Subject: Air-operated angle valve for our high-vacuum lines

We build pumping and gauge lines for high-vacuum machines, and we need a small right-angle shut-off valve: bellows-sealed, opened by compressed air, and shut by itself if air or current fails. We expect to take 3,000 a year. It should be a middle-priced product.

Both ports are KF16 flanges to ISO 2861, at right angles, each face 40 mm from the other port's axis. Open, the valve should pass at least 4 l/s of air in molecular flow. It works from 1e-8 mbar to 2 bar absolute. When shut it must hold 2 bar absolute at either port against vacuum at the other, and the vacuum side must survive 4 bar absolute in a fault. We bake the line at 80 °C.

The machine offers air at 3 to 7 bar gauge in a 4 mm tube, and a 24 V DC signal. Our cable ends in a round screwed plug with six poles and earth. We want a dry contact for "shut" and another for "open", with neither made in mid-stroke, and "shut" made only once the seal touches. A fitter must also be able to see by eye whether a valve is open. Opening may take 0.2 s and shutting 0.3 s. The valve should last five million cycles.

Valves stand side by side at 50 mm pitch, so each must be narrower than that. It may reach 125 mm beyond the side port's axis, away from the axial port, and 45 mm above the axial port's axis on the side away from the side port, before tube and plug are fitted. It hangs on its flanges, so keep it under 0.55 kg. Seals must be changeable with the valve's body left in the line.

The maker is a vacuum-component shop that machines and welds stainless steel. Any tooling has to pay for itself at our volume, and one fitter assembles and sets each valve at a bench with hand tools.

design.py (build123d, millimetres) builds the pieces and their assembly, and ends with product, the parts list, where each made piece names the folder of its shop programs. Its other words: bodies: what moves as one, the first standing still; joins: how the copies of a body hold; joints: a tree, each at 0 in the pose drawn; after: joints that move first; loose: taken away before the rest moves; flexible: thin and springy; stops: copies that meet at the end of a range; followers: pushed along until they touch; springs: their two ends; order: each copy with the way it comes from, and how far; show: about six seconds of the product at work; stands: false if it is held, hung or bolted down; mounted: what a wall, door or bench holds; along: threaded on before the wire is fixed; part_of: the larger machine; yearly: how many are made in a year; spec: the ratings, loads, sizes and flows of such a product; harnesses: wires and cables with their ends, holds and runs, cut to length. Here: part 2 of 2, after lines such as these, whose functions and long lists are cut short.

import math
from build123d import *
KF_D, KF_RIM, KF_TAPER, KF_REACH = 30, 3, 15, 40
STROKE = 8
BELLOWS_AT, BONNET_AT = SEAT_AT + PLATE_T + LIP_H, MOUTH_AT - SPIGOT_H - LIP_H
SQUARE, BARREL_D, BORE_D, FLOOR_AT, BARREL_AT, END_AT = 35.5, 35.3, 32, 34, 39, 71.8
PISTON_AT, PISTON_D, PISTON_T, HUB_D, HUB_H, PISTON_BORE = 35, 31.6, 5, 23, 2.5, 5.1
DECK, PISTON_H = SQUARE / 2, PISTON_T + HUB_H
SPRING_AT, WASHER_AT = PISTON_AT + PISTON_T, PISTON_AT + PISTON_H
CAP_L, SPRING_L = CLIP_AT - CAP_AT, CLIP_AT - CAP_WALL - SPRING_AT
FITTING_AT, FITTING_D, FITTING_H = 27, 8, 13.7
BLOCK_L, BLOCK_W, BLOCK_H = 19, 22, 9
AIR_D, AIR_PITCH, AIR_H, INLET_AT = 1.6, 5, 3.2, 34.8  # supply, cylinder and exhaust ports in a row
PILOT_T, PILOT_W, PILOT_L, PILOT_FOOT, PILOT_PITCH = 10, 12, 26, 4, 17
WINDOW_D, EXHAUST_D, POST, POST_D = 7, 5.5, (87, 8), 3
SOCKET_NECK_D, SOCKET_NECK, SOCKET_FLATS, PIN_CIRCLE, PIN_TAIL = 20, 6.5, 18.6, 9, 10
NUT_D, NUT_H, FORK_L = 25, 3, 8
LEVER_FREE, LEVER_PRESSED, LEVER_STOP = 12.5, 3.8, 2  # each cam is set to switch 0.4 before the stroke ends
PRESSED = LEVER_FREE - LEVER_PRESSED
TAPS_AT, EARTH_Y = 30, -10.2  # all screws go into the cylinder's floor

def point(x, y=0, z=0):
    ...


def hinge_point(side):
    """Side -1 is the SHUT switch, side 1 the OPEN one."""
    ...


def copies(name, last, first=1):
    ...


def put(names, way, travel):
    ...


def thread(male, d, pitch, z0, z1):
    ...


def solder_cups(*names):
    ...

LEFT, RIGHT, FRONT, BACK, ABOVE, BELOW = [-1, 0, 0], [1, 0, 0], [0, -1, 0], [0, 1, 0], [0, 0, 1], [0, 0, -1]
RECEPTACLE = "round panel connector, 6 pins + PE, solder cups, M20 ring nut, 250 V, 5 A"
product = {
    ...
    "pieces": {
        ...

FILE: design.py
        "Receptacle pin": {"bought": RECEPTACLE, "material": "brass", "finish": "silver-plated", "grams": 0.3},
        "Receptacle nut": {"bought": RECEPTACLE, "material": "PA6", "finish": "black plastic", "grams": 0.7, "threads": thread(False, SOCKET_NECK_D, 1, 0, NUT_H)},
    },
    "bodies": {
        "frame": ["Body-1"],
        "poppet": ["Valve plate-1", "Seat O-ring-1", "Stem-1", "Piston-1", "Piston O-ring-1", "Hub O-ring-1", "Piston washer-1", "Flag rod-1",
                   *copies("Cam", 2), *copies("Cam screw", 2)],  # the bellows keeps it from turning
        "shut lever": ["Switch lever-1"],
        "open lever": ["Switch lever-2"],
        "collar": ["Air fitting collar-1"],
        "axial cap": ["Shipping cap-1"],
        "side cap": ["Shipping cap-2"],
    },
    "joins": [
        ["Stem-1", "Valve plate-1", "weld"],  # all welds by laser, without filler
        ["Bellows-1", "Bonnet ring-1", "weld"],  # its other end is welded to the plate's lip alike, and moves with it; both seams are helium tested
        ["Guide bush-1", "Cylinder-1", "press"],
        ["Rod bush-1", "Cylinder cap-1", "press"],
        ["Circlip-1", "Cylinder-1", "snap"],
        *[[name, "Board-1", "solder"] for name in copies("Switch legs", 2)],
        *[[name, "Cylinder-1", "glue"] for name in copies("Block screw", 2)],  # thread lock
        *[[name, "Air block-1", "glue"] for name in copies("Pilot screw", 2)],  # thread lock
        *[[f"Cam screw-{k}", f"Cam-{k}", "glue"] for k in (1, 2)],  # thread lock
        ["Flag rod-1", "Stem-1", "glue"],  # thread lock, 2 Nm
        *[[name, "Receptacle-1", "press"] for name in copies("Receptacle pin", 7)],  # as the unit is sold
        ["Label-1", "Body-1", "glue"],
    ],
    "joints": [
        {"name": "lift", "type": "slide", "on": "frame", "moves": "poppet", "at": point(FLOOR_AT), "axis": RIGHT, "range": [0, STROKE]},
        {"name": "shut switch", "type": "hinge", "on": "frame", "moves": "shut lever", "at": hinge_point(-1), "axis": FRONT, "range": [-PRESSED, LEVER_PRESSED - LEVER_STOP]},
        {"name": "open switch", "type": "hinge", "on": "frame", "moves": "open lever", "at": hinge_point(1), "axis": BACK, "range": [0, LEVER_FREE - LEVER_STOP]},
        {"name": "tube release", "type": "slide", "on": "frame", "moves": "collar", "at": point(FITTING_AT, -AIR_PITCH, DECK + BLOCK_H + FITTING_H),
         "axis": BELOW, "range": [0, 0.8]},
        # The caps hold by a bead that snaps over the flange's rim, and are pulled off before use
        {"name": "axial cap off", "type": "slide", "on": "frame", "moves": "axial cap", "at": point(-KF_REACH), "axis": LEFT, "range": [0, 20], "loose": True},
        {"name": "side cap off", "type": "slide", "on": "frame", "moves": "side cap", "at": point(0, 0, -KF_REACH), "axis": BELOW, "range": [0, 20], "loose": True},
    ],
    "stops": [
        {"joint": "lift", "at": 0, "between": ["Valve plate-1", "Body-1"]},
        {"joint": "lift", "at": STROKE, "between": ["Piston-1", "Cylinder cap-1"]},
    ],
    "followers": [
        {"joint": "shut switch", "between": ["Switch lever-1", "Cam-1"], "toward": -1},
        {"joint": "open switch", "between": ["Switch lever-2", "Cam-2"], "toward": -1},
    ],
    "springs": [
        {"copy": "Closing spring-1", "from": ["poppet", point(SPRING_AT)], "to": ["frame", point(SPRING_AT + SPRING_L)]},
        {"copy": "Bellows-1", "from": ["poppet", point(BELLOWS_AT)], "to": ["frame", point(BONNET_AT)]},  # a seal, at rest in mid-stroke
    ],
    "harnesses": [  # the cups are soldered on the bench, earth first; the board's pads are soldered from below, with the cover off
        {"name": "Loom", "after": "Receptacle nut-1",
         "ends": {"pins": solder_cups("1", "2", "3", "4", "5", "PE"),
                  "contacts": {"board": "Board-1", "ref": "J1", "after": "@receptacle"},  # dry contacts, fused in the user's circuit
                  "feed": {"board": "Board-1", "ref": "J2", "after": "@receptacle"},
                  "plug": {"board": "Board-1", "ref": "J3", "after": "@receptacle"},
                  "coil": {"on": "Pilot valve-1", "by": "lead", "at": point(BARREL_AT + PILOT_L, -3, DECK + 2), "out": RIGHT, "row": FRONT, "pitch": 2},
                  "lug": {"on": "Earth screw-1", "by": "ring M3", "at": point(TAPS_AT, EARTH_Y, -DECK), "out": RIGHT, "row": BELOW}},
         "holds": {"post": {"tie": "Housing-1", "at": point(POST[0] - 4, -13, POST[1]), "along": [0, -0.5, -1]}},
         "runs": [["pins", 32, "post", 33, "contacts"], ["coil", 30, point(74, -12, 18), "post"], ["post", 38, "feed"], ["post", 29, "plug"],
                  ["post", 64, point(74, -14, -8), point(60, -12, -17), "lug"]],
         "wires": [["+24V", "pins.1", "feed.1", "AWG24 red", 0.07], ["0V", "pins.2", "feed.2", "AWG24 blue", 0.07],
                   ["COM", "pins.3", "contacts.1", "AWG24 brown", 0.25], ["SHUT", "pins.4", "contacts.2", "AWG24 white", 0.25],
                   ["OPEN", "pins.5", "contacts.3", "AWG24 grey", 0.25], ["PE", "pins.PE", "lug.1", "0.5 mm2 green-yellow"],
                   ["COIL", "coil.1", "plug.1", "AWG26 red", 0.07], ["0V", "coil.2", "plug.2", "AWG26 black", 0.07]]},
    ],
    "order": [
        {"group": "bellows unit", "steps": [
            {"put": ["Valve plate-1"]}, put("Stem-1", RIGHT, 10), put("Bellows-1", RIGHT, 65), put("Bonnet ring-1", RIGHT, 50)]},
        {"group": "piston", "steps": [{"put": ["Piston-1"]}, put("Piston O-ring-1", LEFT, 10)]},
        {"group": "cap", "steps": [{"put": ["Cylinder cap-1"]}, put("Rod bush-1", RIGHT, 10)]},
        {"group": "actuator", "steps": [
            {"put": ["Cylinder-1"]}, put("Stem O-ring-1", LEFT, 15), put("Guide bush-1", LEFT, 15),
            put("@bellows unit", LEFT, 45), put("@piston", RIGHT, 45), put("Hub O-ring-1", RIGHT, 35), put("Piston washer-1", RIGHT, 35),
            put("Flag rod-1", RIGHT, 35),  # a blade in the plate's slot takes the torque, so that the bellows isn't twisted
            put("Closing spring-1", RIGHT, 65), put("@cap", RIGHT, 60), put("Circlip-1", RIGHT, 40), put("Seat O-ring-1", LEFT, 10)]},
        {"group": "pilot", "steps": [
            {"put": ["Air block-1"]}, put("Silencer-1", BACK, 10), put(copies("Port O-ring", 4, 2), RIGHT, 5), put("Pilot valve-1", RIGHT, 10),
            put(copies("Pilot screw", 2), RIGHT, 35), put(["Air fitting-1", "Air fitting collar-1"], ABOVE, 10)]},
        {"group": "board", "steps": [
            {"put": ["Board-1"]}, *[put([f"Position switch-{k}", f"Switch lever-{k}", f"Switch legs-{k}"], ABOVE, 10) for k in (1, 2)]]},
        {"group": "receptacle", "steps": [{"put": ["Receptacle-1", *copies("Receptacle pin", 7)]}, put("Receptacle nut-1", BELOW, 12)]},
        {"put": ["Body-1"]},
        put("Bonnet O-ring-1", RIGHT, 10),
        put("@actuator", RIGHT, 35),
        put(copies("Lock washer", 4), RIGHT, 40),
        put(copies("Body screw", 4), RIGHT, 65),
        put("Port O-ring-1", ABOVE, 5),
        put("@pilot", ABOVE, 10),
        put(copies("Block screw", 2), ABOVE, 20),
        put("Cam-1", RIGHT, 35),
        put("Cam-2", RIGHT, 30),
        put("Board rail-1", BELOW, 10),
        put(copies("Lock washer", 7, 6), BELOW, 5),
        put(copies("Rail screw", 2), BELOW, 15),  # tightened with the rail set parallel to the barrel
        put("@board", BELOW, 25),
        put(copies("Lock washer", 9, 8), BELOW, 5),
        put(copies("Board screw", 2), BELOW, 10),
        put(copies("Cam screw", 2), FRONT, 15),  # at its end of the stroke each cam is slid 0.4 past its switch's click, and locked
        put("Housing-1", BACK, 40),
        put(copies("Housing screw", 2), BACK, 10),
        put("@receptacle", FRONT, 35),  # its nut is now tightened on the fork
        put("Lock washer-5", BELOW, 5),
        put("Earth screw-1", BELOW, 10),
        put("Cover-1", FRONT, 25),
        put(copies("Cover screw", 4), FRONT, 30),
        put("Label-1", ABOVE, 5),
        put("Shipping cap-1", LEFT, 10),
        put("Shipping cap-2", BELOW, 10),
    ],
    "show": [
        {"move": {"axial cap off": 20, "side cap off": 20}, "seconds": 1},
        {"move": {"lift": STROKE}, "seconds": 1}, {"move": {"lift": 0}, "seconds": 1.5},
        {"move": {"lift": STROKE}, "seconds": 1}, {"move": {"lift": 0}, "seconds": 1.5},
    ],
    "stands": False,
    "mounted": ["Body-1"],
    "part_of": "high-vacuum line",
    "spec": {
        "mates": [["Body-1", "KF16 flange", point(-KF_REACH), LEFT], ["Body-1", "KF16 flange", point(0, 0, -KF_REACH), BELOW]],
        "vacuum": ["Body-1", "Valve plate-1", "Bellows-1", "Bonnet ring-1", "Seat O-ring-1", "Bonnet O-ring-1"],
        "mbar": 1e-8, "bar": 4, "bake_c": 80, "range_c": [0, 50], "volts": 24, "watts": 1.6, "grams": 400,  # ratings; volts and watts are the coil's
        "work": [{"drive": "lift", "by": "fluid", "out": "lift", "travel": STROKE, "rated": 226}],  # the piston at 3 bar
        "loads": [{"in": "Body-1", "bar": 4}, {"in": "Cylinder-1", "bar": 7}],  # the body's 4 bar, and the gas's 2, are absolute
        "flows": [
            # the shut seat is rated for 2 bar under the plate, and 4 bar over it
            {"of": "nitrogen", "bar": 2, "in": point(3 - KF_REACH), "out": point(0, 0, 3 - KF_REACH), "open": {"lift": STROKE}, "shut": {"lift": 0}},
            {"of": "air", "bar": 7, "in": point(FITTING_AT, -AIR_PITCH, DECK + BLOCK_H + 4), "out": point((FLOOR_AT + PISTON_AT) / 2, 0, 10)},  # open only with the coil on
        ],
    },
}
